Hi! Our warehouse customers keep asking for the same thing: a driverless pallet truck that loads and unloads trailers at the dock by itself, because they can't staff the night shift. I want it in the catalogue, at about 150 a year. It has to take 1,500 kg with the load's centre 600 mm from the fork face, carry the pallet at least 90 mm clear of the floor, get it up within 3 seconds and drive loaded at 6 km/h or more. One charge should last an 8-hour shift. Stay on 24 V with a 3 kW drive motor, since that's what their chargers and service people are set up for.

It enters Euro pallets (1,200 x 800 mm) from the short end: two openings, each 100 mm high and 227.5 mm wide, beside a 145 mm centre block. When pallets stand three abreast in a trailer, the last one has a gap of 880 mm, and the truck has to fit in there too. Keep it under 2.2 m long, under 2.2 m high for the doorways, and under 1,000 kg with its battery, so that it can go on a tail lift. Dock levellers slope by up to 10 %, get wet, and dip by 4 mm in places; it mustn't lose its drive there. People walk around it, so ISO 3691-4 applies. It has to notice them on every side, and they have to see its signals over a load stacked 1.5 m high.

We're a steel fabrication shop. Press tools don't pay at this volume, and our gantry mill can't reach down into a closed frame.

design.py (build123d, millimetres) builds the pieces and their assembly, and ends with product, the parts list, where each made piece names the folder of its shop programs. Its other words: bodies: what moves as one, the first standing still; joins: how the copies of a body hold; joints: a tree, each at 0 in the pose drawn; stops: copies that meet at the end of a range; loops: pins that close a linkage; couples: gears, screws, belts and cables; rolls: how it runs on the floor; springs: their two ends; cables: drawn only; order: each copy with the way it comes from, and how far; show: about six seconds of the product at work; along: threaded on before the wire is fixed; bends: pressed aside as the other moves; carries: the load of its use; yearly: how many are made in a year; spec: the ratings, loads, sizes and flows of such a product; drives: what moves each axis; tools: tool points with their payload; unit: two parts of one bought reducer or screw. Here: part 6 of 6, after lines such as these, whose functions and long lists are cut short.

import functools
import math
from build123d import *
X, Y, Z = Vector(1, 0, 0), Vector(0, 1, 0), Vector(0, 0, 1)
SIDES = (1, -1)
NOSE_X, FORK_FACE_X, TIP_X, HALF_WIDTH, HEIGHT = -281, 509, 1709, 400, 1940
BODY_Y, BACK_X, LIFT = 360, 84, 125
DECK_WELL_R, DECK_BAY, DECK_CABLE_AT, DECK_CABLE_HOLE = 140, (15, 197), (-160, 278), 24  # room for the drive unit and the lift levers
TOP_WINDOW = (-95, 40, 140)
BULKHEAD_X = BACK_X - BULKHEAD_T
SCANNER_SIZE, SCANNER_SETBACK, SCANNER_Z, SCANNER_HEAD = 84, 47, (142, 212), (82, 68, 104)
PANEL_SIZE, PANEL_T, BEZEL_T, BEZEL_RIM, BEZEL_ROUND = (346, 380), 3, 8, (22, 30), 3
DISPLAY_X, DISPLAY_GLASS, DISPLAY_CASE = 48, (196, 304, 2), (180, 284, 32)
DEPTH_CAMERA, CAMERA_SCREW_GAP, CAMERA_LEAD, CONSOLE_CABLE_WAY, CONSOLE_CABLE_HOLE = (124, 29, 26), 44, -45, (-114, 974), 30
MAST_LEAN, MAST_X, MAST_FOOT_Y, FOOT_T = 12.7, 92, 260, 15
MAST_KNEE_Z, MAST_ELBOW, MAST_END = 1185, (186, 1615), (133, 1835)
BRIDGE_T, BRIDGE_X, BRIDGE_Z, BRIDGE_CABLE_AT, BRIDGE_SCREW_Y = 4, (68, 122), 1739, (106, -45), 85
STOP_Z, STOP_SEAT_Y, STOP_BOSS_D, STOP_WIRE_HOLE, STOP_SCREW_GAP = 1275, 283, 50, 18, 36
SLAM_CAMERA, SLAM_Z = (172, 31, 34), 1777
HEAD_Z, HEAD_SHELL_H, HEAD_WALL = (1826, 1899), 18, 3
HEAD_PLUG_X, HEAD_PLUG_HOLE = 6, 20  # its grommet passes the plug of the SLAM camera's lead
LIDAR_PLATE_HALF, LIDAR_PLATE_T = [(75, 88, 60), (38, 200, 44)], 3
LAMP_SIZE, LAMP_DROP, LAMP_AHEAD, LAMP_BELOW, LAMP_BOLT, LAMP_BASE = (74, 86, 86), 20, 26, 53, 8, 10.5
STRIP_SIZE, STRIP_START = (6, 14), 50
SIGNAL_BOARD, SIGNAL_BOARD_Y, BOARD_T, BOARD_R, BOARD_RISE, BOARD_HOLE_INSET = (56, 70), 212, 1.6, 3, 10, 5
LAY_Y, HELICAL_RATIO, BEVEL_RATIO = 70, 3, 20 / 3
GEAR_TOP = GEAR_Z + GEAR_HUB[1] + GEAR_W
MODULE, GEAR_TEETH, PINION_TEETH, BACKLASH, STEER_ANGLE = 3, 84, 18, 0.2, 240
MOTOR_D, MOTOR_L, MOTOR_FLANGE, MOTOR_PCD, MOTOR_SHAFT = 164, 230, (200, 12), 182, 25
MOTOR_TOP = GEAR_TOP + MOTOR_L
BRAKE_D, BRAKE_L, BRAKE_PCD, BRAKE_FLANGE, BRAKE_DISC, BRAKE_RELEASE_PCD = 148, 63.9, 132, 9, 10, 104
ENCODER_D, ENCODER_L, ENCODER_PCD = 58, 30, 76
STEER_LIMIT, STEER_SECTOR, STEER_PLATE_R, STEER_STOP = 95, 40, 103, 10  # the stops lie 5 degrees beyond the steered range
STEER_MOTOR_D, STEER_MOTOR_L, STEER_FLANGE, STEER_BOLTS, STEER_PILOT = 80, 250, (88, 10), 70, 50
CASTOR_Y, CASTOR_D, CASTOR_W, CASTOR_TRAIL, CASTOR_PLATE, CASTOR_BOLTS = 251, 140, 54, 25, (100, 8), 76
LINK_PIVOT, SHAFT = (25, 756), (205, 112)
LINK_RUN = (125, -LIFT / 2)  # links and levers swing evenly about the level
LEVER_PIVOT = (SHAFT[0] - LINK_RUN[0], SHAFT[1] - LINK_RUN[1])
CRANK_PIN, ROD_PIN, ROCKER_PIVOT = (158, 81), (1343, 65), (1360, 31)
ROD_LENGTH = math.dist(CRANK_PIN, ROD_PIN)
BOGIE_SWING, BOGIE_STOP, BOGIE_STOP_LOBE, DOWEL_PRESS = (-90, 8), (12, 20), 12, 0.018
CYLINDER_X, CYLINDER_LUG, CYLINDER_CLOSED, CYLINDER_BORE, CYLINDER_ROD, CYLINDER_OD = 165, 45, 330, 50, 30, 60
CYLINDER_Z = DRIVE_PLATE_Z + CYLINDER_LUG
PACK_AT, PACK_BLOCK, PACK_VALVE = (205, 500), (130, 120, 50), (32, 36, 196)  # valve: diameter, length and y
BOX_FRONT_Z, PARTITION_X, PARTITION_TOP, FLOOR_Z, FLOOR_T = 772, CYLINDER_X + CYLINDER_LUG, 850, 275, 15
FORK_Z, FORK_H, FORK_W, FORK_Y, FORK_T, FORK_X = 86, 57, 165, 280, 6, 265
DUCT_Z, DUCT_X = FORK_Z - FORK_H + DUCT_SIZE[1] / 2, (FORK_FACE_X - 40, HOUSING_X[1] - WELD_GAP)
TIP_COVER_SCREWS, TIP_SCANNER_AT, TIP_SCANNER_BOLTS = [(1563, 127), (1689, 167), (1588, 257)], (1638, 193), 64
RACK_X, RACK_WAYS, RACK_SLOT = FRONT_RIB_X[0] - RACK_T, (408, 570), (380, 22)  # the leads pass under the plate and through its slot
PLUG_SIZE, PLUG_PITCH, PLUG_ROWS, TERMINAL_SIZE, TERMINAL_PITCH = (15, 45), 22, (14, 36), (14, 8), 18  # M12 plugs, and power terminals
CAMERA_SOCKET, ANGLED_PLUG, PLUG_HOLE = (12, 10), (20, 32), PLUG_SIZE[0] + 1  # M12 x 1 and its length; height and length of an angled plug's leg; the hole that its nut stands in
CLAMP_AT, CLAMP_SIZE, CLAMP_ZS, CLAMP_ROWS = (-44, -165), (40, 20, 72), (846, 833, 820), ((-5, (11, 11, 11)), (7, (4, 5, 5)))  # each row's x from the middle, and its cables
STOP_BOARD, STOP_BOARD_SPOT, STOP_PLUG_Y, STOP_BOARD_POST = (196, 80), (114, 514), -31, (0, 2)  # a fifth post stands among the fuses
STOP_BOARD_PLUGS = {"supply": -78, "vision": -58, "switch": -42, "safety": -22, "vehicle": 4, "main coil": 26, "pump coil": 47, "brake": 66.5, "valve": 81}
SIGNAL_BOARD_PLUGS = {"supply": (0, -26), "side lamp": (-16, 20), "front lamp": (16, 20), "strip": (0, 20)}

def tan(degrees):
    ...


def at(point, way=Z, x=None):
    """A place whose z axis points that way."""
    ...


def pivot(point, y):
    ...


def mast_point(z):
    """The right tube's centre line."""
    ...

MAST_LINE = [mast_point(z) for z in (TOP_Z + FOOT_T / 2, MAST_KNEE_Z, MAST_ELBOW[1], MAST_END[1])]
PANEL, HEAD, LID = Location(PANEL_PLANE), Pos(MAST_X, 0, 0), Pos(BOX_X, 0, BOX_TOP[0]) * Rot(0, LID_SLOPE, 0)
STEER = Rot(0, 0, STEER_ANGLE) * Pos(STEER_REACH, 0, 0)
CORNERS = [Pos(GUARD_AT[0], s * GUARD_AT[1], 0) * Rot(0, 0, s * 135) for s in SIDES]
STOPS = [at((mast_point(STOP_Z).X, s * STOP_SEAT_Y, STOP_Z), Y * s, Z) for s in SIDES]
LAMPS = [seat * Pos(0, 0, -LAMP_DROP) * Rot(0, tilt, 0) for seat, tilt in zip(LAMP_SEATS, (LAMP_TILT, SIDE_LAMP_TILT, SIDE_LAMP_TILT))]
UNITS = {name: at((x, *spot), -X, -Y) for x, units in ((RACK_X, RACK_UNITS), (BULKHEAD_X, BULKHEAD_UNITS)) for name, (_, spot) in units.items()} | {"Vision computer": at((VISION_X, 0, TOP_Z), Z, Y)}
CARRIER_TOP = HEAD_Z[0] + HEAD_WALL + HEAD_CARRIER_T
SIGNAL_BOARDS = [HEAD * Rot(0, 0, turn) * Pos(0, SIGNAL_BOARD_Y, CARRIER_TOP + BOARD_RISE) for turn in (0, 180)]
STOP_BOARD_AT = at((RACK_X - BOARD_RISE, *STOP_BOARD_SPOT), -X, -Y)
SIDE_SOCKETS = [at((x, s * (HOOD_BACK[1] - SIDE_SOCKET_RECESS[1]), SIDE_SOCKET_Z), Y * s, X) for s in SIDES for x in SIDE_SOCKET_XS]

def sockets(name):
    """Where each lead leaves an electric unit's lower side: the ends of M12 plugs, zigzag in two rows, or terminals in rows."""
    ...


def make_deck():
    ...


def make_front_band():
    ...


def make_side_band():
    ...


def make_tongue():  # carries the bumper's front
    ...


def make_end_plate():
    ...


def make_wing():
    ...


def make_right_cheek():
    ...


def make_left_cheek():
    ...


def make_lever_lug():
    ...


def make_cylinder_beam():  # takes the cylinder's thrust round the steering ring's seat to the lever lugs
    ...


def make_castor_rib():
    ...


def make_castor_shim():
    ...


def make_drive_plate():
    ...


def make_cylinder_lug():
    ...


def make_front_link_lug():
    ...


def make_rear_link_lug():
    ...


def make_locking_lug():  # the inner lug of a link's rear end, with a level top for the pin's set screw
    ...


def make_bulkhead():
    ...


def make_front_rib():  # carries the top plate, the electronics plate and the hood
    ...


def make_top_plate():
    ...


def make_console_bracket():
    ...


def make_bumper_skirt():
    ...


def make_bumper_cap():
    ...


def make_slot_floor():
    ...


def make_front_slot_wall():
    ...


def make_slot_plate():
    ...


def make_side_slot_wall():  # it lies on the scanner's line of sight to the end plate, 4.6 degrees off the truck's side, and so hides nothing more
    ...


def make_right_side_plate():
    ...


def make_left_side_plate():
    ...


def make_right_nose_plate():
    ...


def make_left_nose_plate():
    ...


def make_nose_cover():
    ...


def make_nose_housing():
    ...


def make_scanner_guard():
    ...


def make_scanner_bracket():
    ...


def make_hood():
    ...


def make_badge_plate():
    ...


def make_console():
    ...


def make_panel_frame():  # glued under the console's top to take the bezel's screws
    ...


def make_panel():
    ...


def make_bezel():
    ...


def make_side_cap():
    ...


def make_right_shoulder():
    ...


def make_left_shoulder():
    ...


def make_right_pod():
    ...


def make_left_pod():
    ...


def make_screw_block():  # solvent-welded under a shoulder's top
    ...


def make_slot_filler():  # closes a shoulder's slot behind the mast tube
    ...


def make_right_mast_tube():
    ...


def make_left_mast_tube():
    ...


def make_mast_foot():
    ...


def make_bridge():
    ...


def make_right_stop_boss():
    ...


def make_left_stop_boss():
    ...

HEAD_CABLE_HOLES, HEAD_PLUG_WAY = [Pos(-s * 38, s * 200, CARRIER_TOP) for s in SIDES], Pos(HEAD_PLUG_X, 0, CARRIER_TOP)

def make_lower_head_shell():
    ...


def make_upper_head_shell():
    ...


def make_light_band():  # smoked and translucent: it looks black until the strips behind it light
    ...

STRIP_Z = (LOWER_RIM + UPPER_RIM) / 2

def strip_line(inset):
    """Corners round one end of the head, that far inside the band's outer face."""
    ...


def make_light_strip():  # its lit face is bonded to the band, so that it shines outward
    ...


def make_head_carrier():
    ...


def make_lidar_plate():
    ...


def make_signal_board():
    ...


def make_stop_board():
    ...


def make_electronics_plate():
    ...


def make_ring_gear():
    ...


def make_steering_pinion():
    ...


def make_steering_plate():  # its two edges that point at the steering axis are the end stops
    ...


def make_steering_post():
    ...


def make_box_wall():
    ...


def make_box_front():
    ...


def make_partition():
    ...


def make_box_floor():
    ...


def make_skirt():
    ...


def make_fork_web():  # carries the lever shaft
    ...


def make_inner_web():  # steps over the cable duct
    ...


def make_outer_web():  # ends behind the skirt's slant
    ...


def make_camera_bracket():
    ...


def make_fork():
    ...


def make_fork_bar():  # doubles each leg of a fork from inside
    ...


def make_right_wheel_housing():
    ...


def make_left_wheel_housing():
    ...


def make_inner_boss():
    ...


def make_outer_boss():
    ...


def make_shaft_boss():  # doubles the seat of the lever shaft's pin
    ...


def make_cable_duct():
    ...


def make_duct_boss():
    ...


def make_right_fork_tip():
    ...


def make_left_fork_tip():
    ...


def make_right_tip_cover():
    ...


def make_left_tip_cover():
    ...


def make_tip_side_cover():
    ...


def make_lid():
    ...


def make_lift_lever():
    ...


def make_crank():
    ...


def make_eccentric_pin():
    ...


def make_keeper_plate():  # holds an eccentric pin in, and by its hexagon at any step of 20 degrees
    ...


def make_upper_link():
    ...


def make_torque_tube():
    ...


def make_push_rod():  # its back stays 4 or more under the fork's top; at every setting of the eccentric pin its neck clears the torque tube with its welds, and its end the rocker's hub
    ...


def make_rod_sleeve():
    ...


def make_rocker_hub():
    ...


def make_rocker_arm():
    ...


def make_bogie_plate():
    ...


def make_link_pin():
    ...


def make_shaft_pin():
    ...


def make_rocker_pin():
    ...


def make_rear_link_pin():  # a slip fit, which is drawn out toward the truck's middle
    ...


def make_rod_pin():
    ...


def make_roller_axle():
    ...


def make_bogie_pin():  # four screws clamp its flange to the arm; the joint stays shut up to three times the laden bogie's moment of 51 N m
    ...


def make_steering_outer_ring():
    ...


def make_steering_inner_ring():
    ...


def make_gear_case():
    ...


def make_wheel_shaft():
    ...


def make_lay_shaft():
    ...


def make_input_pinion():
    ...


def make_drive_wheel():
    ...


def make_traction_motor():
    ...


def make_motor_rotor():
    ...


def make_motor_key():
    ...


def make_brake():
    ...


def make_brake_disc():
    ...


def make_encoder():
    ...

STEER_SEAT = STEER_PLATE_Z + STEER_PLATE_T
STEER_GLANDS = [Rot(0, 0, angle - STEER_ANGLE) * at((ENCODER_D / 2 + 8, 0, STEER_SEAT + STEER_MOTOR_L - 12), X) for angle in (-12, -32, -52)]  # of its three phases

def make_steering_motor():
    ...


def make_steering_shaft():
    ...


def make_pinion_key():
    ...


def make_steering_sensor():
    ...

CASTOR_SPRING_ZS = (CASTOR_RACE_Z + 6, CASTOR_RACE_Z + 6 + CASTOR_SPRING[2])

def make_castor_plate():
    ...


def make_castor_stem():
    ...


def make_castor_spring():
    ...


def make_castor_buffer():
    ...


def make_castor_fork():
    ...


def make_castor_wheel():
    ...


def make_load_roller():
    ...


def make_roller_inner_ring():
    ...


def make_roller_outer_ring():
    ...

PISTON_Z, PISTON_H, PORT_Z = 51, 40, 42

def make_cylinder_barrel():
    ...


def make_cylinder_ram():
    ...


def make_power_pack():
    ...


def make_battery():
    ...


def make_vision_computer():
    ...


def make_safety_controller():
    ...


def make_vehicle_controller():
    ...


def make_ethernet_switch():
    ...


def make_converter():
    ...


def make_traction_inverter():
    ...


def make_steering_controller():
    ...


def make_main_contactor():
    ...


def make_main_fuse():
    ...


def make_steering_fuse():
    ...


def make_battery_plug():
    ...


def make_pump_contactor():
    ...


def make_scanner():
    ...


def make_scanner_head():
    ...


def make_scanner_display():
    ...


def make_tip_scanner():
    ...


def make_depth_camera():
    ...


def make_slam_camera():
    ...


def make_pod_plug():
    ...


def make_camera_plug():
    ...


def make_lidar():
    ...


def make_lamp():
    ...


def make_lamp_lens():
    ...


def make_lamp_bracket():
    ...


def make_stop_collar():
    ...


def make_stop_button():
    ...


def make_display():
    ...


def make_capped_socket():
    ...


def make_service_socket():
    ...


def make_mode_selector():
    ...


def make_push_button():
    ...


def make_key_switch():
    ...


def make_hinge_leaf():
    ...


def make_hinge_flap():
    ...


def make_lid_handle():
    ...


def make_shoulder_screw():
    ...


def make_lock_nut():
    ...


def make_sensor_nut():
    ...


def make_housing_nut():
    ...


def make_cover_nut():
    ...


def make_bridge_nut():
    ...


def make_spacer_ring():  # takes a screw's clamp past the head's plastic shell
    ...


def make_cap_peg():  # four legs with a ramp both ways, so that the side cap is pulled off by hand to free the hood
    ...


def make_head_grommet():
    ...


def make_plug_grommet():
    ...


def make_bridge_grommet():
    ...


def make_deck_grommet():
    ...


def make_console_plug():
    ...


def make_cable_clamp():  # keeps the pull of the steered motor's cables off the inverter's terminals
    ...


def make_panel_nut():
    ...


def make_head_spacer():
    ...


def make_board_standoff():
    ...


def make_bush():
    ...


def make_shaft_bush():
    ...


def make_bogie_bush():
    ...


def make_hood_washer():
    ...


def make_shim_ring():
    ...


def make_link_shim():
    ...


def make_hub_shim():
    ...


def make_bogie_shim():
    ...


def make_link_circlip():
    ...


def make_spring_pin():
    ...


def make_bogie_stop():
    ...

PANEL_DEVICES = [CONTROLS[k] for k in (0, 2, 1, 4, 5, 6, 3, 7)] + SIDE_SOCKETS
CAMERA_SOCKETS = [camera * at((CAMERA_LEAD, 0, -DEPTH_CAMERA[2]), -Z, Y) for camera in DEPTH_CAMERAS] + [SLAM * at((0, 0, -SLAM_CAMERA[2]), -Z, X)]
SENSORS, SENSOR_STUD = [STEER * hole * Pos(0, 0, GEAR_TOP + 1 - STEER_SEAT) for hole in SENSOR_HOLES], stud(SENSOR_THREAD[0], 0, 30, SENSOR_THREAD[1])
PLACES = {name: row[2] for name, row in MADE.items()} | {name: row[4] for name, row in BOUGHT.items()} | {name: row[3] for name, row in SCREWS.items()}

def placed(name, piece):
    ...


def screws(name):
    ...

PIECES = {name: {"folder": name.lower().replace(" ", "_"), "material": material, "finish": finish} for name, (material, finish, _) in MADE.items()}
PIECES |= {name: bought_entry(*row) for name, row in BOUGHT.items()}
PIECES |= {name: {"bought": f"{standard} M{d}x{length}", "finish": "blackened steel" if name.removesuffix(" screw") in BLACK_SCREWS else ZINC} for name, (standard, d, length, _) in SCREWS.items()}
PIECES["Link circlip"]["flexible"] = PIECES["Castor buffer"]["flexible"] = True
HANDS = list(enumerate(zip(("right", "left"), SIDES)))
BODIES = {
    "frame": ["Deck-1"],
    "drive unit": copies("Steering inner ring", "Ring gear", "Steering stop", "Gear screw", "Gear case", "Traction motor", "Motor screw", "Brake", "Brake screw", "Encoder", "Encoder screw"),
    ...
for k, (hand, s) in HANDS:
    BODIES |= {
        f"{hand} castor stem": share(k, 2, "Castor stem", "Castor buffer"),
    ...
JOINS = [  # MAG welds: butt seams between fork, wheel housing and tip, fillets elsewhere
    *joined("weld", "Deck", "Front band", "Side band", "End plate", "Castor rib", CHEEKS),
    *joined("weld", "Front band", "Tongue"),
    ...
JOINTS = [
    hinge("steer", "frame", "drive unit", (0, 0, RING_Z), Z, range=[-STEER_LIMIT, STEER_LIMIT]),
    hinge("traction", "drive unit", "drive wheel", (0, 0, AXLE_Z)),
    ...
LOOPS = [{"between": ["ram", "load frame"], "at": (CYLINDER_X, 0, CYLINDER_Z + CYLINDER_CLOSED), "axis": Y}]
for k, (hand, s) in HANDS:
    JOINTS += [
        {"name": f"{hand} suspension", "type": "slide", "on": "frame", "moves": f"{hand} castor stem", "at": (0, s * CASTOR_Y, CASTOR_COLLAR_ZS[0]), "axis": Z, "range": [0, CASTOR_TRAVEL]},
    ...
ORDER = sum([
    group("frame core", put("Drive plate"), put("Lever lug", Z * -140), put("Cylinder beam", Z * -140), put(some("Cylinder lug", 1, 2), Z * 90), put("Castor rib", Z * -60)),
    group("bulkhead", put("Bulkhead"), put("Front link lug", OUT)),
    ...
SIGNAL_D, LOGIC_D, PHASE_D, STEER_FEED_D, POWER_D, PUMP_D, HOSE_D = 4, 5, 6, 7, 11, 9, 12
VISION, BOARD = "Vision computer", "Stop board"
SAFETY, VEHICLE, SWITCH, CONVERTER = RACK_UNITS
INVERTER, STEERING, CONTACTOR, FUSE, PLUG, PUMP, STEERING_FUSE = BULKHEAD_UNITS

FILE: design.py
LAYERS = {VISION: -120, SAFETY: -130, VEHICLE: -130, SWITCH: -130, CONVERTER: -125, BOARD: -125}  # x of each unit's cables behind the plate
BAY_X, LOFT_Z, WINDOW_X, LOOM_Y = (114, 196), 866, -36, -190  # the legs of the loops between the two frames; the run under the top plate, and the way down to it; the way round the motor's cables


def cable(d, *way, finish="black rubber"):
    """A cable through its corners, which it rounds at three diameters; a body's name says what carries the corners after it, and between two bodies it hangs free."""
    runs, through = [], []
    for item in ("frame", *way):
        runs += [(item, [])] if isinstance(item, str) else []
        runs[-1][1].extend([] if isinstance(item, str) else [Vector(item)])
    for body, points in runs:
        legs = [b - a for a, b in zip(points, points[1:])]
        wanted = [0, *(3.3 * d * tan(a.get_angle(b) / 2) for a, b in zip(legs, legs[1:])), 0]
        shares = [min(1, leg.length / (a + b + 1e-9)) for leg, a, b in zip(legs, wanted, wanted[1:])]
        cuts = [0, *(cut * min(a, b) for cut, a, b in zip(wanted[1:], shares, shares[1:])), 0]
        for start, leg, a, b in zip(points, legs, cuts, cuts[1:]):
            for run in (a, leg.length - b)[:1 + (leg.length - a - b > 1)]:
                through.append([body, [round(v, 1) for v in start + leg.normalized() * run], [round(v, 3) for v in leg.normalized()]])
    return {"d": d, "finish": finish, "through": through}


def mouth(name, lead):
    return (STOP_BOARD_AT * Pos(STOP_BOARD_PLUGS[lead], STOP_PLUG_Y - 8, BOARD_T + 4) if name == BOARD else UNITS[name] * sockets(name)[lead]).position


def steps(start, *moves):
    """Corners from a start: each move gives the coordinates that change, as {"z": 300}, or is a whole point."""
    points = [Vector(start)]
    for move in moves:
        points.append(Vector(*(move.get(axis, v) for axis, v in zip("xyz", points[-1]))) if isinstance(move, dict) else Vector(move))
    return points


def x_(x, **more):
    return {"x": x, **more}


def y_(y, **more):
    return {"y": y, **more}


def z_(z, **more):
    return {"z": z, **more}


def behind(name, lead, *moves):
    """From a socket through the nearest way of the electronics plate, and on behind it; from the vision computer, down through the top plate's window."""
    start = mouth(name, lead)
    way = (x_(WINDOW_X), z_(LOFT_Z)) if name == VISION else (z_(min(RACK_WAYS, key=lambda z: abs(z - start.Z))),)
    return steps(start, *way, x_(LAYERS[name]), *moves)


def from_vision(lead, *moves):
    return steps(mouth(VISION, lead), x_(WINDOW_X), *moves)


def into(place, lead=16):
    """The last corner before a plug, whose z axis points along the cable, and the plug."""
    return (place * Pos(0, 0, lead)).position, place.position


def up_to(name, lead, z):
    """Up into a socket on the bulkhead from that height."""
    return Vector(*tuple(mouth(name, lead))[:2], z), mouth(name, lead)


def up_mast(s, du, dv, top=None):
    """Under the top plate to one tube, and up inside it, so far off its centre line."""
    line = [Vector(p.X + du, s * (p.Y + dv), p.Z) for p in (MAST_LINE[:2] + [mast_point(top)] if top else MAST_LINE[:3] + [mast_point(MAST_END[1] + 26)])]
    return z_(LOFT_Z), (line[0].X, line[0].Y, LOFT_Z), *line


def motor_loop(row, k):
    """Up to the cable clamp, through it to above the steering axis, and free from there to the drive unit, so that steering only swings the loop about the axis."""
    x, z = CLAMP_AT[0] + CLAMP_ROWS[row][0], CLAMP_ZS[k]
    return x_(x), z_(z), y_(CLAMP_AT[1] + 30), x_(x - CLAMP_AT[0], y=(12, 7)[row] * (1 - k)), z_(LOOP_Z)


def back_of(device):
    return into(device * at((0, 0, -22), -Z))


def up_to_panel(device, y):
    """From behind the electronics plate through the top plate's window, beside the vision computer's plugs, to a control's back."""
    return z_(LOFT_Z - 6), x_(TOP_WINDOW[0] + 14, y=y), z_(985), *back_of(device)


def camera_lead(k):
    return into(CAMERA_SOCKETS[k] * at((ANGLED_PLUG[1], 0, ANGLED_PLUG[0]), X), 14)


def lamp_lead(k, side):
    return into(LAMPS[k] * Pos(20, 27 * side, LAMP_SIZE[2] / 2 - LAMP_BELOW), 22)


def signal_plug(k, name):
    return into(SIGNAL_BOARDS[k] * Pos(*SIGNAL_BOARD_PLUGS[name], BOARD_T + 6), 20)


TERMINAL_X, TERMINAL_Z, LOOP_Z = -MOTOR_D / 2 - 11, MOTOR_TOP - 1, 778
PUMP_STUD = Vector(BULKHEAD_X - PACK_BLOCK[0] / 2, PACK_AT[0], PACK_AT[1] + PACK_BLOCK[2] / 2 + 189)
STRIP_ENDS = [Vector(*p[:2], STRIP_Z) for p in strip_line(HEAD_WALL + STRIP_SIZE[0])[:2]]
SELECTOR, RESET_BUTTON, JOB_BUTTON, KEY_SWITCH = PANEL_DEVICES[2:6]
RED, MOTOR_ORANGE = "#b3261e rubber", "#e8791a rubber"
CABLES = [
    # Battery rail
    *(cable(d, *steps(mouth(PLUG, lead), z_(690), x_(BAY_X[0]), z_(640)), "load frame", *steps((BAY_X[1], mouth(PLUG, lead).Y, 640), z_(PARTITION_TOP + 24), x_(PARTITION_X + FLOOR_T + 10)), finish=finish)
      for lead, d, finish in (("battery +", POWER_D, RED), ("battery -", POWER_D, "black rubber"), ("pilot", SIGNAL_D, "black rubber"))),
    cable(POWER_D, *steps(mouth(PLUG, "+"), z_(732), *up_to(FUSE, "in", 732)), finish=RED),
    cable(POWER_D, *steps(mouth(FUSE, "out"), z_(744), *up_to(CONTACTOR, "in", 744)), finish=RED),
    cable(POWER_D, *steps(mouth(CONTACTOR, "drives"), z_(730), x_(-60, y=mouth(INVERTER, "+").Y), z_(340), *up_to(INVERTER, "+", 340)), finish=RED),
    cable(POWER_D, *steps(mouth(PLUG, "-"), z_(712), y_(mouth(INVERTER, "-").Y), x_(-46), z_(340), *up_to(INVERTER, "-", 340))),
    cable(PUMP_D, *steps(mouth(CONTACTOR, "pump"), z_(746), x_(-104), z_(850), y_(mouth(PUMP, "in").Y), z_(764), *up_to(PUMP, "in", 764)), finish=RED),
    cable(PUMP_D, *steps(mouth(PUMP, "motor"), z_(775), PUMP_STUD + (20, 0, 25), PUMP_STUD + (20, 0, 0)), finish=RED),
    cable(PUMP_D, *steps(mouth(PLUG, "pump -"), z_(736), x_(PUMP_STUD.X - 20, y=110), z_(775, y=150), y_(PUMP_STUD.Y), z_(PUMP_STUD.Z))),
    cable(POWER_D, *steps(mouth(STEERING_FUSE, "in"), z_(587), x_(-28), z_(742), *up_to(CONTACTOR, "drives", 742)), finish=RED),
    cable(STEER_FEED_D, *steps(mouth(STEERING_FUSE, "out"), z_(598), *up_to(STEERING, "+", 598)), finish=RED),

    cable(STEER_FEED_D, *steps(mouth(STEERING, "-"), z_(598), x_(-30), z_(352), *up_to(INVERTER, "-", 352))),
    *(cable(PHASE_D, *steps(mouth(STEERING, phase), z_(gland.position.Z), x_(-4), *into(STEER * gland, 14)), finish=MOTOR_ORANGE) for phase, gland in zip("UVW", STEER_GLANDS)),
    cable(LOGIC_D, *steps(mouth(STEERING, "encoder"), z_(588), x_(-70), z_(640), *into(STEER * Pos(0, 0, STEER_SEAT + STEER_MOTOR_L), 640 - STEER_SEAT - STEER_MOTOR_L))),
    cable(SIGNAL_D, *steps(mouth(FUSE, "key"), z_(764), x_(16), z_(985), *back_of(KEY_SWITCH)), finish=RED),
    cable(SIGNAL_D, *steps(mouth(STEERING, "key"), z_(610), y_(-134), z_(695), x_(10), z_(830), y_(-120, z=LOFT_Z), z_(985), *back_of(KEY_SWITCH)), finish=RED),
    cable(SIGNAL_D, *steps(mouth(STEERING, "key"), z_(598), y_(-140), z_(364), *up_to(INVERTER, "key", 364)), finish=RED),
    cable(HOSE_D, *steps((30, PACK_AT[0] - PACK_BLOCK[1] / 2, PACK_AT[1] - 10), y_(104), x_(CYLINDER_X), z_(440)), "barrel", *steps((CYLINDER_X, 62, CYLINDER_Z + PORT_Z), y_(CYLINDER_OD / 2 + 12))),
    # The steered motor's loop: three phases, encoder, brake and the motor's sensors
    *(cable(POWER_D, *steps(mouth(INVERTER, phase), z_(340), *motor_loop(0, k)), "drive unit", *steps((TERMINAL_X, 24 * (1 - k), 660), z_(TERMINAL_Z)), finish=MOTOR_ORANGE) for k, phase in enumerate("UVW")),
    cable(SIGNAL_D, *behind(SAFETY, "encoder", z_(774), y_(LOOM_Y - 18), *motor_loop(1, 0)), "drive unit", *steps((-44, 12, 680), z_(MOTOR_TOP + BRAKE_L + ENCODER_L / 2), x_(-ENCODER_D / 2 + 1, y=8))),
    cable(LOGIC_D, *behind(BOARD, "brake", z_(780), y_(LOOM_Y - 10), *motor_loop(1, 1)), "drive unit", *steps((-54, 0, 660), z_(MOTOR_TOP + BRAKE_L))),
    cable(LOGIC_D, *steps(mouth(INVERTER, "sensor"), z_(360), x_(-3), z_(400), y_(-170, z=470), z_(650), x_(CLAMP_AT[0] + CLAMP_ROWS[1][0], y=LOOM_Y - 3, z=715), *motor_loop(1, 2)[1:]), "drive unit", *steps((TERMINAL_X + 7, -12, 630), z_(TERMINAL_Z - 14))),
    # Logic rail and stop circuit
    cable(LOGIC_D, *behind(CONVERTER, "+", z_(724), *up_to(FUSE, "logic", 724)), finish=RED),
    cable(LOGIC_D, *behind(CONVERTER, "-", x_(-84, y=mouth(INVERTER, "-").Y - 10), z_(360), *up_to(INVERTER, "-", 360))),
    *(cable(LOGIC_D, *behind(CONVERTER, lead), *behind(BOARD, "supply")[::-1], finish=finish) for lead, finish in (("out +", RED), ("out -", "black rubber"))),
    cable(SIGNAL_D, *behind(CONVERTER, "key", *up_to_panel(KEY_SWITCH, -126))),
    *(cable(SIGNAL_D, *behind(SAFETY, lead, *up_to_panel(device, y))) for lead, device, y in (("selector", SELECTOR, -116), ("reset", RESET_BUTTON, -108))),
    *(cable(d, *behind(name, "supply"), *behind(BOARD, lead)[::-1]) for name, lead, d in ((VISION, "vision", LOGIC_D), (SAFETY, "safety", SIGNAL_D), (VEHICLE, "vehicle", LOGIC_D), (SWITCH, "switch", SIGNAL_D))),
    cable(SIGNAL_D, *behind(VEHICLE, "coils"), *behind(BOARD, "vehicle")[::-1]),  # the coils' low ends, 4 x 0.34 mm2; their current returns through the controller's supply lead of 2 x 0.75 mm2
    *(cable(SIGNAL_D, *behind(name, "switch"), *behind(SWITCH, lead)[::-1]) for name, lead in ((VISION, "vision"), (SAFETY, "safety"), (VEHICLE, "vehicle"))),
    cable(SIGNAL_D, *behind(BOARD, "main coil", z_(762), y_(LOOM_Y), x_(-80, y=mouth(CONTACTOR, "coil").Y), *up_to(CONTACTOR, "coil", 762))),
    cable(SIGNAL_D, *behind(BOARD, "pump coil", z_(784), y_(-LOOM_Y), x_(-80, y=mouth(PUMP, "coil").Y), *up_to(PUMP, "coil", 784))),
    cable(SIGNAL_D, *behind(BOARD, "valve", z_(PACK_AT[1]), y_(PACK_VALVE[2]), x_(BULKHEAD_X - PACK_BLOCK[0] - PACK_VALVE[1]))),
    cable(SIGNAL_D, *behind(SAFETY, "inverter", z_(680), y_(LOOM_Y), x_(-80), y_(mouth(INVERTER, "torque off").Y), z_(360), *up_to(INVERTER, "torque off", 360))),
    cable(SIGNAL_D, *behind(SAFETY, "steering", z_(686), y_(LOOM_Y), x_(-14), y_(mouth(STEERING, "torque off").Y), z_(588), *up_to(STEERING, "torque off", 588))),
    cable(SIGNAL_D, *behind(VEHICLE, "battery", z_(722), y_(124), *up_to(PLUG, "pilot", 722))),
    cable(SIGNAL_D, *behind(VEHICLE, "inverter", z_(440), y_(LOOM_Y - 6), x_(-16), z_(410), x_(-6, y=mouth(INVERTER, "CAN").Y - 6, z=366), *up_to(INVERTER, "CAN", 366))),
    cable(SIGNAL_D, *behind(VEHICLE, "steering", z_(674), x_(-42, y=LOOM_Y), y_(mouth(STEERING, "CAN").Y, z=630), z_(588), *up_to(STEERING, "CAN", 588))),
    *(cable(SIGNAL_D, *behind(SAFETY, f"end switch {k + 1}", z_(662), x_(-80, y=-121 - 5 * k), x_(100), z_(z + 40)), "barrel", *steps((CYLINDER_X, -60, z), y_(-40)))
      for k, z in enumerate((CYLINDER_Z + PISTON_Z + PISTON_H / 2, CYLINDER_Z + PISTON_Z + PISTON_H / 2 + LIFT))),
    *(cable(SIGNAL_D, *behind(SAFETY, lead, z_(430 + 6 * k), y_(-44), *into(sensor * Pos(0, 0, 45), 430 + 6 * k - GEAR_TOP - 46))) for k, (lead, sensor) in enumerate(zip(("steering sensor", "home sensor"), SENSORS))),
    # Cameras, panel and head
    cable(SIGNAL_D, *behind(VISION, "nose camera", z_(385), x_(-168, y=camera_lead(2)[0].Y), z_(305), *camera_lead(2))),
    cable(SIGNAL_D, *from_vision("pallet camera", z_(LOFT_Z), x_(10, y=124, z=820), z_(690), x_(BAY_X[0]), z_(640)), "load frame",
          *steps((BAY_X[1], 130, 640), z_(PARTITION_TOP + 24), x_(camera_lead(3)[0].X), z_(camera_lead(3)[0].Z), camera_lead(3)[1])),
    cable(SIGNAL_D, *from_vision("display", z_(985), *into(PANEL * at((DISPLAY_X, 0, PANEL_T - DISPLAY_CASE[2]), -Z)))),
    *(cable(SIGNAL_D, *from_vision(lead, z_(985), *back_of(device))) for lead, device in zip(("service 1", "service 2", "button", "Ethernet 1", "Ethernet 2"), [*PANEL_DEVICES[:2], JOB_BUTTON, *PANEL_DEVICES[6:8]])),
    cable(SIGNAL_D, *from_vision("lidar", *up_mast(1, 9, 0), (MAST_X, 0, MAST_END[1] + 26), z_(HEAD_Z[1] + LIDAR_PLATE_T))),
    cable(SIGNAL_D, *from_vision("SLAM camera", *up_mast(1, 0, 9), (MAST_X + HEAD_PLUG_X, 3, MAST_END[1] + 26), z_(SLAM_Z + 27), x_(camera_lead(4)[0].X, y=camera_lead(4)[0].Y), *camera_lead(4))),
    cable(SIGNAL_D, *steps(*signal_plug(1, "front lamp")[::-1], (MAST_X + HEAD_PLUG_X, -3, CARRIER_TOP + BOARD_RISE + 28), z_(SLAM_Z + 30), (*BRIDGE_CABLE_AT, BRIDGE_Z + 30), z_(BRIDGE_Z - 20), *lamp_lead(0, 1))),
]
for k, (hand, s) in HANDS:
    hole, lane, lamp_hole = Vector(DECK_CABLE_AT[0], s * DECK_CABLE_AT[1], 178), 118 + 8 * k, (HEAD * HEAD_CABLE_HOLES[k]).position
    CABLES += [
        cable(SIGNAL_D, *behind(SAFETY, f"{hand} scanner", z_(384), x_(-176), z_(314), y_(s * 240), (hole.X, hole.Y, 314), hole, (CORNERS[k] * Pos(-SCANNER_SETBACK - SCANNER_SIZE / 2, 0, hole.Z)).position)),
        cable(SIGNAL_D, *behind(SAFETY, f"{hand} tip", z_(395), x_(-60, y=lane), x_(BAY_X[0]), z_(450)), "load frame",
              *steps((BAY_X[1], lane, 450), z_(200), x_(235), y_(s * 90), x_(410), z_(DUCT_Z - 10), x_(DUCT_X[0] - 16, y=s * 111), x_(1440), x_(1500, z=DUCT_Z), x_(1575), (1615, s * 140, 55), y_(s * (TIP_SCANNER_AT[1] - 41), z=58))),
        cable(SIGNAL_D, *behind(SAFETY, f"{hand} stop", *up_mast(s, 0, -10, STOP_Z), (STOPS[k] * Pos(0, 0, -22)).position)),
        cable(SIGNAL_D, *from_vision(f"{hand} pod", z_(1000), *into(CAMERA_SOCKETS[k] * Pos(0, 0, PLUG_SIZE[1]), 80))),
        *(cable(SIGNAL_D, *from_vision(f"{hand} socket {n + 1}", z_(966), x_(CONSOLE_CABLE_WAY[0] + 8 - 7 * n, y=s * 160), y_(s * 294.5), *into(SIDE_SOCKETS[2 * k + n] * at((0, 0, -22), -Z), 13.5))) for n in range(2)),
        cable(SIGNAL_D, *behind(VEHICLE, f"{hand} head", *up_mast(s, -9, 0), z_(CARRIER_TOP + BOARD_RISE + 36, y=s * 140), (*tuple(signal_plug(k, "supply")[0])[:2], CARRIER_TOP + BOARD_RISE + 36), signal_plug(k, "supply")[1])),
        cable(SIGNAL_D, *steps(*signal_plug(k, "side lamp")[::-1], x_(lamp_hole.X, y=lamp_hole.Y), z_(HEAD_Z[0] - 9), *lamp_lead(1 + k, -s))),
        cable(SIGNAL_D, *signal_plug(k, "strip")[::-1], (PLACES["Light strip"][k] * Pos(STRIP_ENDS[0] + (STRIP_ENDS[1] - STRIP_ENDS[0]) * 0.62)).position),
    ]




def lifted(share):
    """The cylinder's stroke, and the angle that keeps the bogies level, at that share of the levers' swing."""
    turn = lambda point, about, angle: (pivot(point, 0) - pivot(about, 0)).rotate(Axis.Y, angle) + pivot(about, 0)
    angle = 2 * share * math.degrees(math.atan2(LINK_RUN[1], LINK_RUN[0]))
    stroke = (turn(SHAFT, LEVER_PIVOT, angle) - pivot(SHAFT, 0) + Z * CYLINDER_CLOSED).length - CYLINDER_CLOSED
    rocker = min((k / 10 for k in range(800)), key=lambda swing: abs((turn(ROD_PIN, ROCKER_PIVOT, swing) - turn(CRANK_PIN, SHAFT, angle)).length - ROD_LENGTH))
    return {"move": {"lift": round(stroke, 1), "right bogie": -rocker, "left bogie": -rocker}, "seconds": 0.3, "steady": True}


SHOW = [{"move": {"traction": 400}, "seconds": 1.4}, *(lifted(k / 8) for k in range(1, 9)), {"move": {"traction": -200}, "seconds": 1.6}, {"move": {"steer": 90}, "seconds": 1.2},
        {"move": {"steer": 0}, "seconds": 1.2}]


if __name__ == "__main__":
    assembly = Compound(children=[
        *placed("Deck", make_deck()),  # Deck
        *placed("Front band", make_front_band()),  # Front band
        *placed("Side band", make_side_band()),  # Side band
        *placed("Tongue", make_tongue()),  # Tongue
        *placed("End plate", make_end_plate()),  # End plate
        *placed("Wing", make_wing()),  # Wing
        *placed("Right cheek", make_right_cheek()),  # Right cheek
        *placed("Left cheek", make_left_cheek()),  # Left cheek
        *placed("Castor rib", make_castor_rib()),  # Castor rib
        *placed("Drive plate", make_drive_plate()),  # Drive plate
        *placed("Lever lug", make_lever_lug()),  # Lever lug
        *placed("Cylinder beam", make_cylinder_beam()),  # Cylinder beam
        *placed("Cylinder lug", make_cylinder_lug()),  # Cylinder lug
        *placed("Bulkhead", make_bulkhead()),  # Bulkhead
        *placed("Front link lug", make_front_link_lug()),  # Front link lug
        *placed("Front rib", make_front_rib()),  # Front rib
        *placed("Top plate", make_top_plate()),  # Top plate
        *placed("Console bracket", make_console_bracket()),  # Console bracket
        *placed("Bumper skirt", make_bumper_skirt()),  # Bumper skirt
        *placed("Bumper cap", make_bumper_cap()),  # Bumper cap
        *placed("Slot floor", make_slot_floor()),  # Slot floor
        *placed("Front slot wall", make_front_slot_wall()),  # Front slot wall
        *placed("Slot plate", make_slot_plate()),  # Slot plate
        *placed("Side slot wall", make_side_slot_wall()),  # Side slot wall
        *placed("Right side plate", make_right_side_plate()),  # Right side plate
        *placed("Left side plate", make_left_side_plate()),  # Left side plate
        *placed("Right nose plate", make_right_nose_plate()),  # Right nose plate
        *placed("Left nose plate", make_left_nose_plate()),  # Left nose plate
        *placed("Nose cover", make_nose_cover()),  # Nose cover
        *placed("Nose housing", make_nose_housing()),  # Nose housing
        *placed("Scanner guard", make_scanner_guard()),  # Scanner guard
        *placed("Scanner bracket", make_scanner_bracket()),  # Scanner bracket
        *placed("Hood", make_hood()),  # Hood
        *placed("Badge plate", make_badge_plate()),  # Badge plate
        *placed("Console", make_console()),  # Console
        *placed("Panel frame", make_panel_frame()),  # Panel frame
        *placed("Panel", make_panel()),  # Panel
        *placed("Bezel", make_bezel()),  # Bezel
        *placed("Side cap", make_side_cap()),  # Side cap
        *placed("Right pod", make_right_pod()),  # Right pod
        *placed("Left pod", make_left_pod()),  # Left pod
        *placed("Right shoulder", make_right_shoulder()),  # Right shoulder
        *placed("Left shoulder", make_left_shoulder()),  # Left shoulder
        *placed("Screw block", make_screw_block()),  # Screw block
        *placed("Slot filler", make_slot_filler()),  # Slot filler
        *placed("Right mast tube", make_right_mast_tube()),  # Right mast tube
        *placed("Left mast tube", make_left_mast_tube()),  # Left mast tube
        *placed("Mast foot", make_mast_foot()),  # Mast foot
        *placed("Bridge", make_bridge()),  # Bridge
        *placed("Right stop boss", make_right_stop_boss()),  # Right stop boss
        *placed("Left stop boss", make_left_stop_boss()),  # Left stop boss
        *placed("Lower head shell", make_lower_head_shell()),  # Lower head shell
        *placed("Light band", make_light_band()),  # Light band
        *placed("Upper head shell", make_upper_head_shell()),  # Upper head shell
        *placed("Head carrier", make_head_carrier()),  # Head carrier
        *placed("Lidar plate", make_lidar_plate()),  # Lidar plate
        *placed("Signal board", make_signal_board()),  # Signal board
        *placed("Stop board", make_stop_board()),  # Stop board
        *placed("Electronics plate", make_electronics_plate()),  # Electronics plate
        *placed("Ring gear", make_ring_gear()),  # Ring gear
        *placed("Steering pinion", make_steering_pinion()),  # Steering pinion
        *placed("Steering plate", make_steering_plate()),  # Steering plate
        *placed("Steering post", make_steering_post()),  # Steering post
        *placed("Box wall", make_box_wall()),  # Box wall
        *placed("Box front", make_box_front()),  # Box front
        *placed("Partition", make_partition()),  # Partition
        *placed("Rear link lug", make_rear_link_lug()),  # Rear link lug
        *placed("Box floor", make_box_floor()),  # Box floor
        *placed("Skirt", make_skirt()),  # Skirt
        *placed("Fork web", make_fork_web()),  # Fork web
        *placed("Shaft boss", make_shaft_boss()),  # Shaft boss
        *placed("Inner web", make_inner_web()),  # Inner web
        *placed("Outer web", make_outer_web()),  # Outer web
        *placed("Camera bracket", make_camera_bracket()),  # Camera bracket
        *placed("Fork", make_fork()),  # Fork
        *placed("Fork bar", make_fork_bar()),  # Fork bar
        *placed("Right wheel housing", make_right_wheel_housing()),  # Right wheel housing
        *placed("Left wheel housing", make_left_wheel_housing()),  # Left wheel housing
        *placed("Inner boss", make_inner_boss()),  # Inner boss
        *placed("Outer boss", make_outer_boss()),  # Outer boss
        *placed("Cable duct", make_cable_duct()),  # Cable duct
        *placed("Right fork tip", make_right_fork_tip()),  # Right fork tip
        *placed("Left fork tip", make_left_fork_tip()),  # Left fork tip
        *placed("Right tip cover", make_right_tip_cover()),  # Right tip cover
        *placed("Left tip cover", make_left_tip_cover()),  # Left tip cover
        *placed("Tip side cover", make_tip_side_cover()),  # Tip side cover
        *placed("Lid", make_lid()),  # Lid
        *placed("Torque tube", make_torque_tube()),  # Torque tube
        *placed("Lift lever", make_lift_lever()),  # Lift lever
        *placed("Crank", make_crank()),  # Crank
        *placed("Upper link", make_upper_link()),  # Upper link
        *placed("Push rod", make_push_rod()),  # Push rod
        *placed("Rod sleeve", make_rod_sleeve()),  # Rod sleeve
        *placed("Rocker hub", make_rocker_hub()),  # Rocker hub
        *placed("Rocker arm", make_rocker_arm()),  # Rocker arm
        *placed("Bogie plate", make_bogie_plate()),  # Bogie plate
        *placed("Link pin", make_link_pin()),  # Link pin
        *placed("Eccentric pin", make_eccentric_pin()),  # Eccentric pin
        *placed("Keeper plate", make_keeper_plate()),  # Keeper plate
        *placed("Shaft pin", make_shaft_pin()),  # Shaft pin
        *placed("Rocker pin", make_rocker_pin()),  # Rocker pin
        *placed("Rod pin", make_rod_pin()),  # Rod pin
        *placed("Bogie pin", make_bogie_pin()),  # Bogie pin
        *placed("Roller axle", make_roller_axle()),  # Roller axle
        *placed("Rear link pin", make_rear_link_pin()),  # Rear link pin
        *placed("Locking lug", make_locking_lug()),  # Locking lug
        *placed("Duct boss", make_duct_boss()),  # Duct boss
        *placed("Castor shim", make_castor_shim()),  # Castor shim
        *placed("Steering outer ring", make_steering_outer_ring()),  # Steering outer ring
        *placed("Steering inner ring", make_steering_inner_ring()),  # Steering inner ring
        *placed("Gear case", make_gear_case()),  # Gear case
        *placed("Wheel shaft", make_wheel_shaft()),  # Wheel shaft
        *placed("Lay shaft", make_lay_shaft()),  # Lay shaft
        *placed("Input pinion", make_input_pinion()),  # Input pinion
        *placed("Drive wheel", make_drive_wheel()),  # Drive wheel
        *placed("Traction motor", make_traction_motor()),  # Traction motor
        *placed("Motor rotor", make_motor_rotor()),  # Motor rotor
        *placed("Motor key", make_motor_key()),  # Motor key
        *placed("Brake", make_brake()),  # Brake
        *placed("Brake disc", make_brake_disc()),  # Brake disc
        *placed("Encoder", make_encoder()),  # Encoder
        *placed("Steering motor", make_steering_motor()),  # Steering motor
        *placed("Steering shaft", make_steering_shaft()),  # Steering shaft
        *placed("Pinion key", make_pinion_key()),  # Pinion key
        *placed("Steering sensor", make_steering_sensor()),  # Steering sensor
        *placed("Home sensor", make_steering_sensor()),  # Home sensor
        *placed("Sensor nut", make_sensor_nut()),  # Sensor nut
        *placed("Castor plate", make_castor_plate()),  # Castor plate
        *placed("Castor stem", make_castor_stem()),  # Castor stem
        *placed("Castor spring", make_castor_spring()),  # Castor spring
        *placed("Castor buffer", make_castor_buffer()),  # Castor buffer
        *placed("Castor fork", make_castor_fork()),  # Castor fork
        *placed("Castor wheel", make_castor_wheel()),  # Castor wheel
        *placed("Load roller", make_load_roller()),  # Load roller
        *placed("Roller outer ring", make_roller_outer_ring()),  # Roller outer ring
        *placed("Roller inner ring", make_roller_inner_ring()),  # Roller inner ring
        *placed("Shim ring", make_shim_ring()),  # Shim ring
        *placed("Bush", make_bush()),  # Bush
        *placed("Rod bush", make_bush()),  # Rod bush
        *placed("Rocker bush", make_bush()),  # Rocker bush
        *placed("Shaft bush", make_shaft_bush()),  # Shaft bush
        *placed("Bogie bush", make_bogie_bush()),  # Bogie bush
        *placed("Link circlip", make_link_circlip()),  # Link circlip
        *placed("Link shim", make_link_shim()),  # Link shim
        *placed("Hub shim", make_hub_shim()),  # Hub shim
        *placed("Bogie shim", make_bogie_shim()),  # Bogie shim
        *placed("Bogie stop", make_bogie_stop()),  # Bogie stop
        *placed("Axle spring pin", make_spring_pin()),  # Axle spring pin
        *placed("Rod spring pin", make_spring_pin()),  # Rod spring pin
        *placed("Cylinder barrel", make_cylinder_barrel()),  # Cylinder barrel
        *placed("Cylinder ram", make_cylinder_ram()),  # Cylinder ram
        *placed("Power pack", make_power_pack()),  # Power pack
        *placed("Battery", make_battery()),  # Battery
        *placed("Vision computer", make_vision_computer()),  # Vision computer
        *placed("Safety controller", make_safety_controller()),  # Safety controller
        *placed("Vehicle controller", make_vehicle_controller()),  # Vehicle controller
        *placed("Ethernet switch", make_ethernet_switch()),  # Ethernet switch
        *placed("Converter", make_converter()),  # Converter
        *placed("Traction inverter", make_traction_inverter()),  # Traction inverter
        *placed("Steering controller", make_steering_controller()),  # Steering controller
        *placed("Main contactor", make_main_contactor()),  # Main contactor
        *placed("Main fuse", make_main_fuse()),  # Main fuse
        *placed("Steering fuse", make_steering_fuse()),  # Steering fuse
        *placed("Battery plug", make_battery_plug()),  # Battery plug
        *placed("Pump contactor", make_pump_contactor()),  # Pump contactor
        *placed("Scanner", make_scanner()),  # Scanner
        *placed("Scanner head", make_scanner_head()),  # Scanner head
        *placed("Scanner display", make_scanner_display()),  # Scanner display
        *placed("Tip scanner", make_tip_scanner()),  # Tip scanner
        *placed("Depth camera", make_depth_camera()),  # Depth camera
        *placed("SLAM camera", make_slam_camera()),  # SLAM camera
        *placed("Camera plug", make_camera_plug()),  # Camera plug
        *placed("Pod plug", make_pod_plug()),  # Pod plug
        *placed("Lidar", make_lidar()),  # Lidar
        *placed("Lamp", make_lamp()),  # Lamp
        *placed("Lamp lens", make_lamp_lens()),  # Lamp lens
        *placed("Lamp bracket", make_lamp_bracket()),  # Lamp bracket
        *placed("Light strip", make_light_strip()),  # Light strip
        *placed("Stop collar", make_stop_collar()),  # Stop collar
        *placed("Stop button", make_stop_button()),  # Stop button
        *placed("Display", make_display()),  # Display
        *placed("Service socket", make_service_socket()),  # Service socket
        *placed("Mode selector", make_mode_selector()),  # Mode selector
        *placed("Push button", make_push_button()),  # Push button
        *placed("Key switch", make_key_switch()),  # Key switch
        *placed("Capped socket", make_capped_socket()),  # Capped socket
        *placed("Panel nut", make_panel_nut()),  # Panel nut
        *placed("Hinge leaf", make_hinge_leaf()),  # Hinge leaf
        *placed("Hinge flap", make_hinge_flap()),  # Hinge flap
        *placed("Lid handle", make_lid_handle()),  # Lid handle
        *placed("Head spacer", make_head_spacer()),  # Head spacer
        *placed("Board standoff", make_board_standoff()),  # Board standoff
        *placed("Hood washer", make_hood_washer()),  # Hood washer
        *placed("Housing nut", make_housing_nut()),  # Housing nut
        *placed("Cover nut", make_cover_nut()),  # Cover nut
        *placed("Bridge nut", make_bridge_nut()),  # Bridge nut
        *placed("Spacer ring", make_spacer_ring()),  # Spacer ring
        *placed("Head grommet", make_head_grommet()),  # Head grommet
        *placed("Plug grommet", make_plug_grommet()),  # Plug grommet
        *placed("Bridge grommet", make_bridge_grommet()),  # Bridge grommet
        *placed("Deck grommet", make_deck_grommet()),  # Deck grommet
        *placed("Console plug", make_console_plug()),  # Console plug
        *placed("Cable clamp", make_cable_clamp()),  # Cable clamp
        *placed("Cap peg", make_cap_peg()),  # Cap peg
        *placed("Shoulder screw", make_shoulder_screw()),  # Shoulder screw
        *placed("Lock nut", make_lock_nut()),  # Lock nut
        *screws("Bulkhead screw"),  # Bulkhead screw
        *screws("Rib screw"),  # Rib screw
        *screws("Guard screw"),  # Guard screw
        *screws("Bracket screw"),  # Bracket screw
        *screws("Scanner screw"),  # Scanner screw
        *screws("Lashing plug"),  # Lashing plug
        *screws("Castor screw"),  # Castor screw
        *screws("Bumper front screw"),  # Bumper front screw
        *screws("Bumper rear screw"),  # Bumper rear screw
        *screws("Cheek screw"),  # Cheek screw
        *screws("Cover screw"),  # Cover screw
        *screws("Housing screw"),  # Housing screw
        *screws("Camera screw"),  # Camera screw
        *screws("Hood screw"),  # Hood screw
        *screws("Console screw"),  # Console screw
        *screws("Bezel screw"),  # Bezel screw
        *screws("Foot screw"),  # Foot screw
        *screws("Upper stop screw"),  # Upper stop screw
        *screws("Lower stop screw"),  # Lower stop screw
        *screws("Head screw"),  # Head screw
        *screws("Bridge screw"),  # Bridge screw
        *screws("Lower shell screw"),  # Lower shell screw
        *screws("Upper shell screw"),  # Upper shell screw
        *screws("Lidar plate screw"),  # Lidar plate screw
        *screws("Lidar screw"),  # Lidar screw
        *screws("Lamp screw"),  # Lamp screw
        *screws("Front lamp screw"),  # Front lamp screw
        *screws("Ring screw"),  # Ring screw
        *screws("Gear screw"),  # Gear screw
        *screws("Wheel bolt"),  # Wheel bolt
        *screws("Motor screw"),  # Motor screw
        *screws("Steering stop"),  # Steering stop
        *screws("Brake screw"),  # Brake screw
        *screws("Encoder screw"),  # Encoder screw
        *screws("Post screw"),  # Post screw
        *screws("Steering motor screw"),  # Steering motor screw
        *screws("Pinion screw"),  # Pinion screw

        *screws("Pack screw"),  # Pack screw
        *screws("Clamp screw"),  # Clamp screw
        *screws("Plate screw"),  # Plate screw
        *screws("Controller screw"),  # Controller screw
        *screws("Computer screw"),  # Computer screw
        *screws("Power unit screw"),  # Power unit screw
        *screws("Board screw"),  # Board screw
        *screws("Battery screw"),  # Battery screw
        *screws("Shaft screw"),  # Shaft screw
        *screws("Rocker screw"),  # Rocker screw
        *screws("Locking screw"),  # Locking screw
        *screws("Bogie screw"),  # Bogie screw
        *screws("Keeper screw"),  # Keeper screw
        *screws("Tip cover screw"),  # Tip cover screw
        *screws("Tip scanner screw"),  # Tip scanner screw
        *screws("Tip side screw"),  # Tip side screw
        *screws("Duct screw"),  # Duct screw
        *screws("Leaf screw"),  # Leaf screw
        *screws("Flap screw"),  # Flap screw
        *screws("Handle screw"),  # Handle screw
    ])

product = {
    "name": "Driverless pallet truck",
    "yearly": 150,
    "pieces": PIECES,
    "bodies": BODIES,
    "joins": JOINS,
    "joints": JOINTS,
    "stops": [{"joint": f"{hand} bogie", "at": end, "between": [f"Bogie plate-{3 * k + 1}", f"Bogie stop-{2 * k + 1}"]} for k, (hand, s) in HANDS for end in BOGIE_SWING]
    + [{"joint": "steer", "at": s * STEER_LIMIT, "between": [f"Steering stop-{k + 1}", "Steering plate-1"]} for k, s in enumerate(SIDES)],
    "springs": [{"copy": f"Castor spring-{k + 1}", "from": [f"{hand} castor stem", (0, s * CASTOR_Y, CASTOR_SPRING_ZS[0])], "to": ["frame", (0, s * CASTOR_Y, CASTOR_SPRING_ZS[1])]} for k, (hand, s) in HANDS],
    "bends": [[f"Castor buffer-{k + 1}", f"Castor plate-{k + 1}"] for k in range(2)],
    "loops": LOOPS,
    "couples": [
        {"follows": "steering pinion", "drive": "steer", "ratio": -GEAR_TEETH / PINION_TEETH, "between": ["Steering pinion-1", "Ring gear-1"]},
        {"follows": "lay shaft", "drive": "traction", "ratio": BEVEL_RATIO, "between": ["Lay shaft-1", "Wheel shaft-1"], "unit": True},
        {"follows": "motor", "drive": "lay shaft", "ratio": -HELICAL_RATIO, "between": ["Input pinion-1", "Lay shaft-1"], "unit": True},
    ],
    "drives": [
        {"joint": "steer", "by": ["Steering motor-1", "Steering shaft-1"], "rated": 230, "peak": 400, "speed": 76},  # 1.27 N m at 3000 rpm, through 50:1 and 84:18
        {"joint": "traction", "by": ["Traction motor-1", "Motor rotor-1"], "rated": 160, "peak": 400, "speed": 996, "brake": True},  # 3 kW through 20:1; 2 m/s
        {"joint": "lift", "by": ["Cylinder barrel-1", "Cylinder ram-1"], "rated": 25500, "peak": 26500, "speed": 50, "brake": True},  # 130 bar on a bore of 50; it only pushes, and the brake is the check valve
    ],
    "tools": [{"on": "Fork-1", "at": [FORK_FACE_X + 600, 0, FORK_Z], "payload_kg": 1500}],
    "carries": [{"on": ["Fork-1", "Fork-2"], "newtons": 14715}],
    "rolls": {"along": X, "driven_by": "traction", "wheels": [["traction", "Drive wheel-1"], *([f"{hand} castor wheel", f"Castor wheel-{k + 1}"] for k, (hand, s) in HANDS),
                                                             *([f"{hand} {end} roller", f"Load roller-{2 * k + n + 1}"] for k, (hand, s) in HANDS for n, end in enumerate(("front", "rear")))]},
    "order": ORDER,
    "show": SHOW,
    "cables": CABLES,
    "spec": {"size": [TIP_X - NOSE_X, 2 * HALF_WIDTH, HEIGHT], "grams": 865000, "volts": 24, "watts": 3000, "run_hours": 8},
}
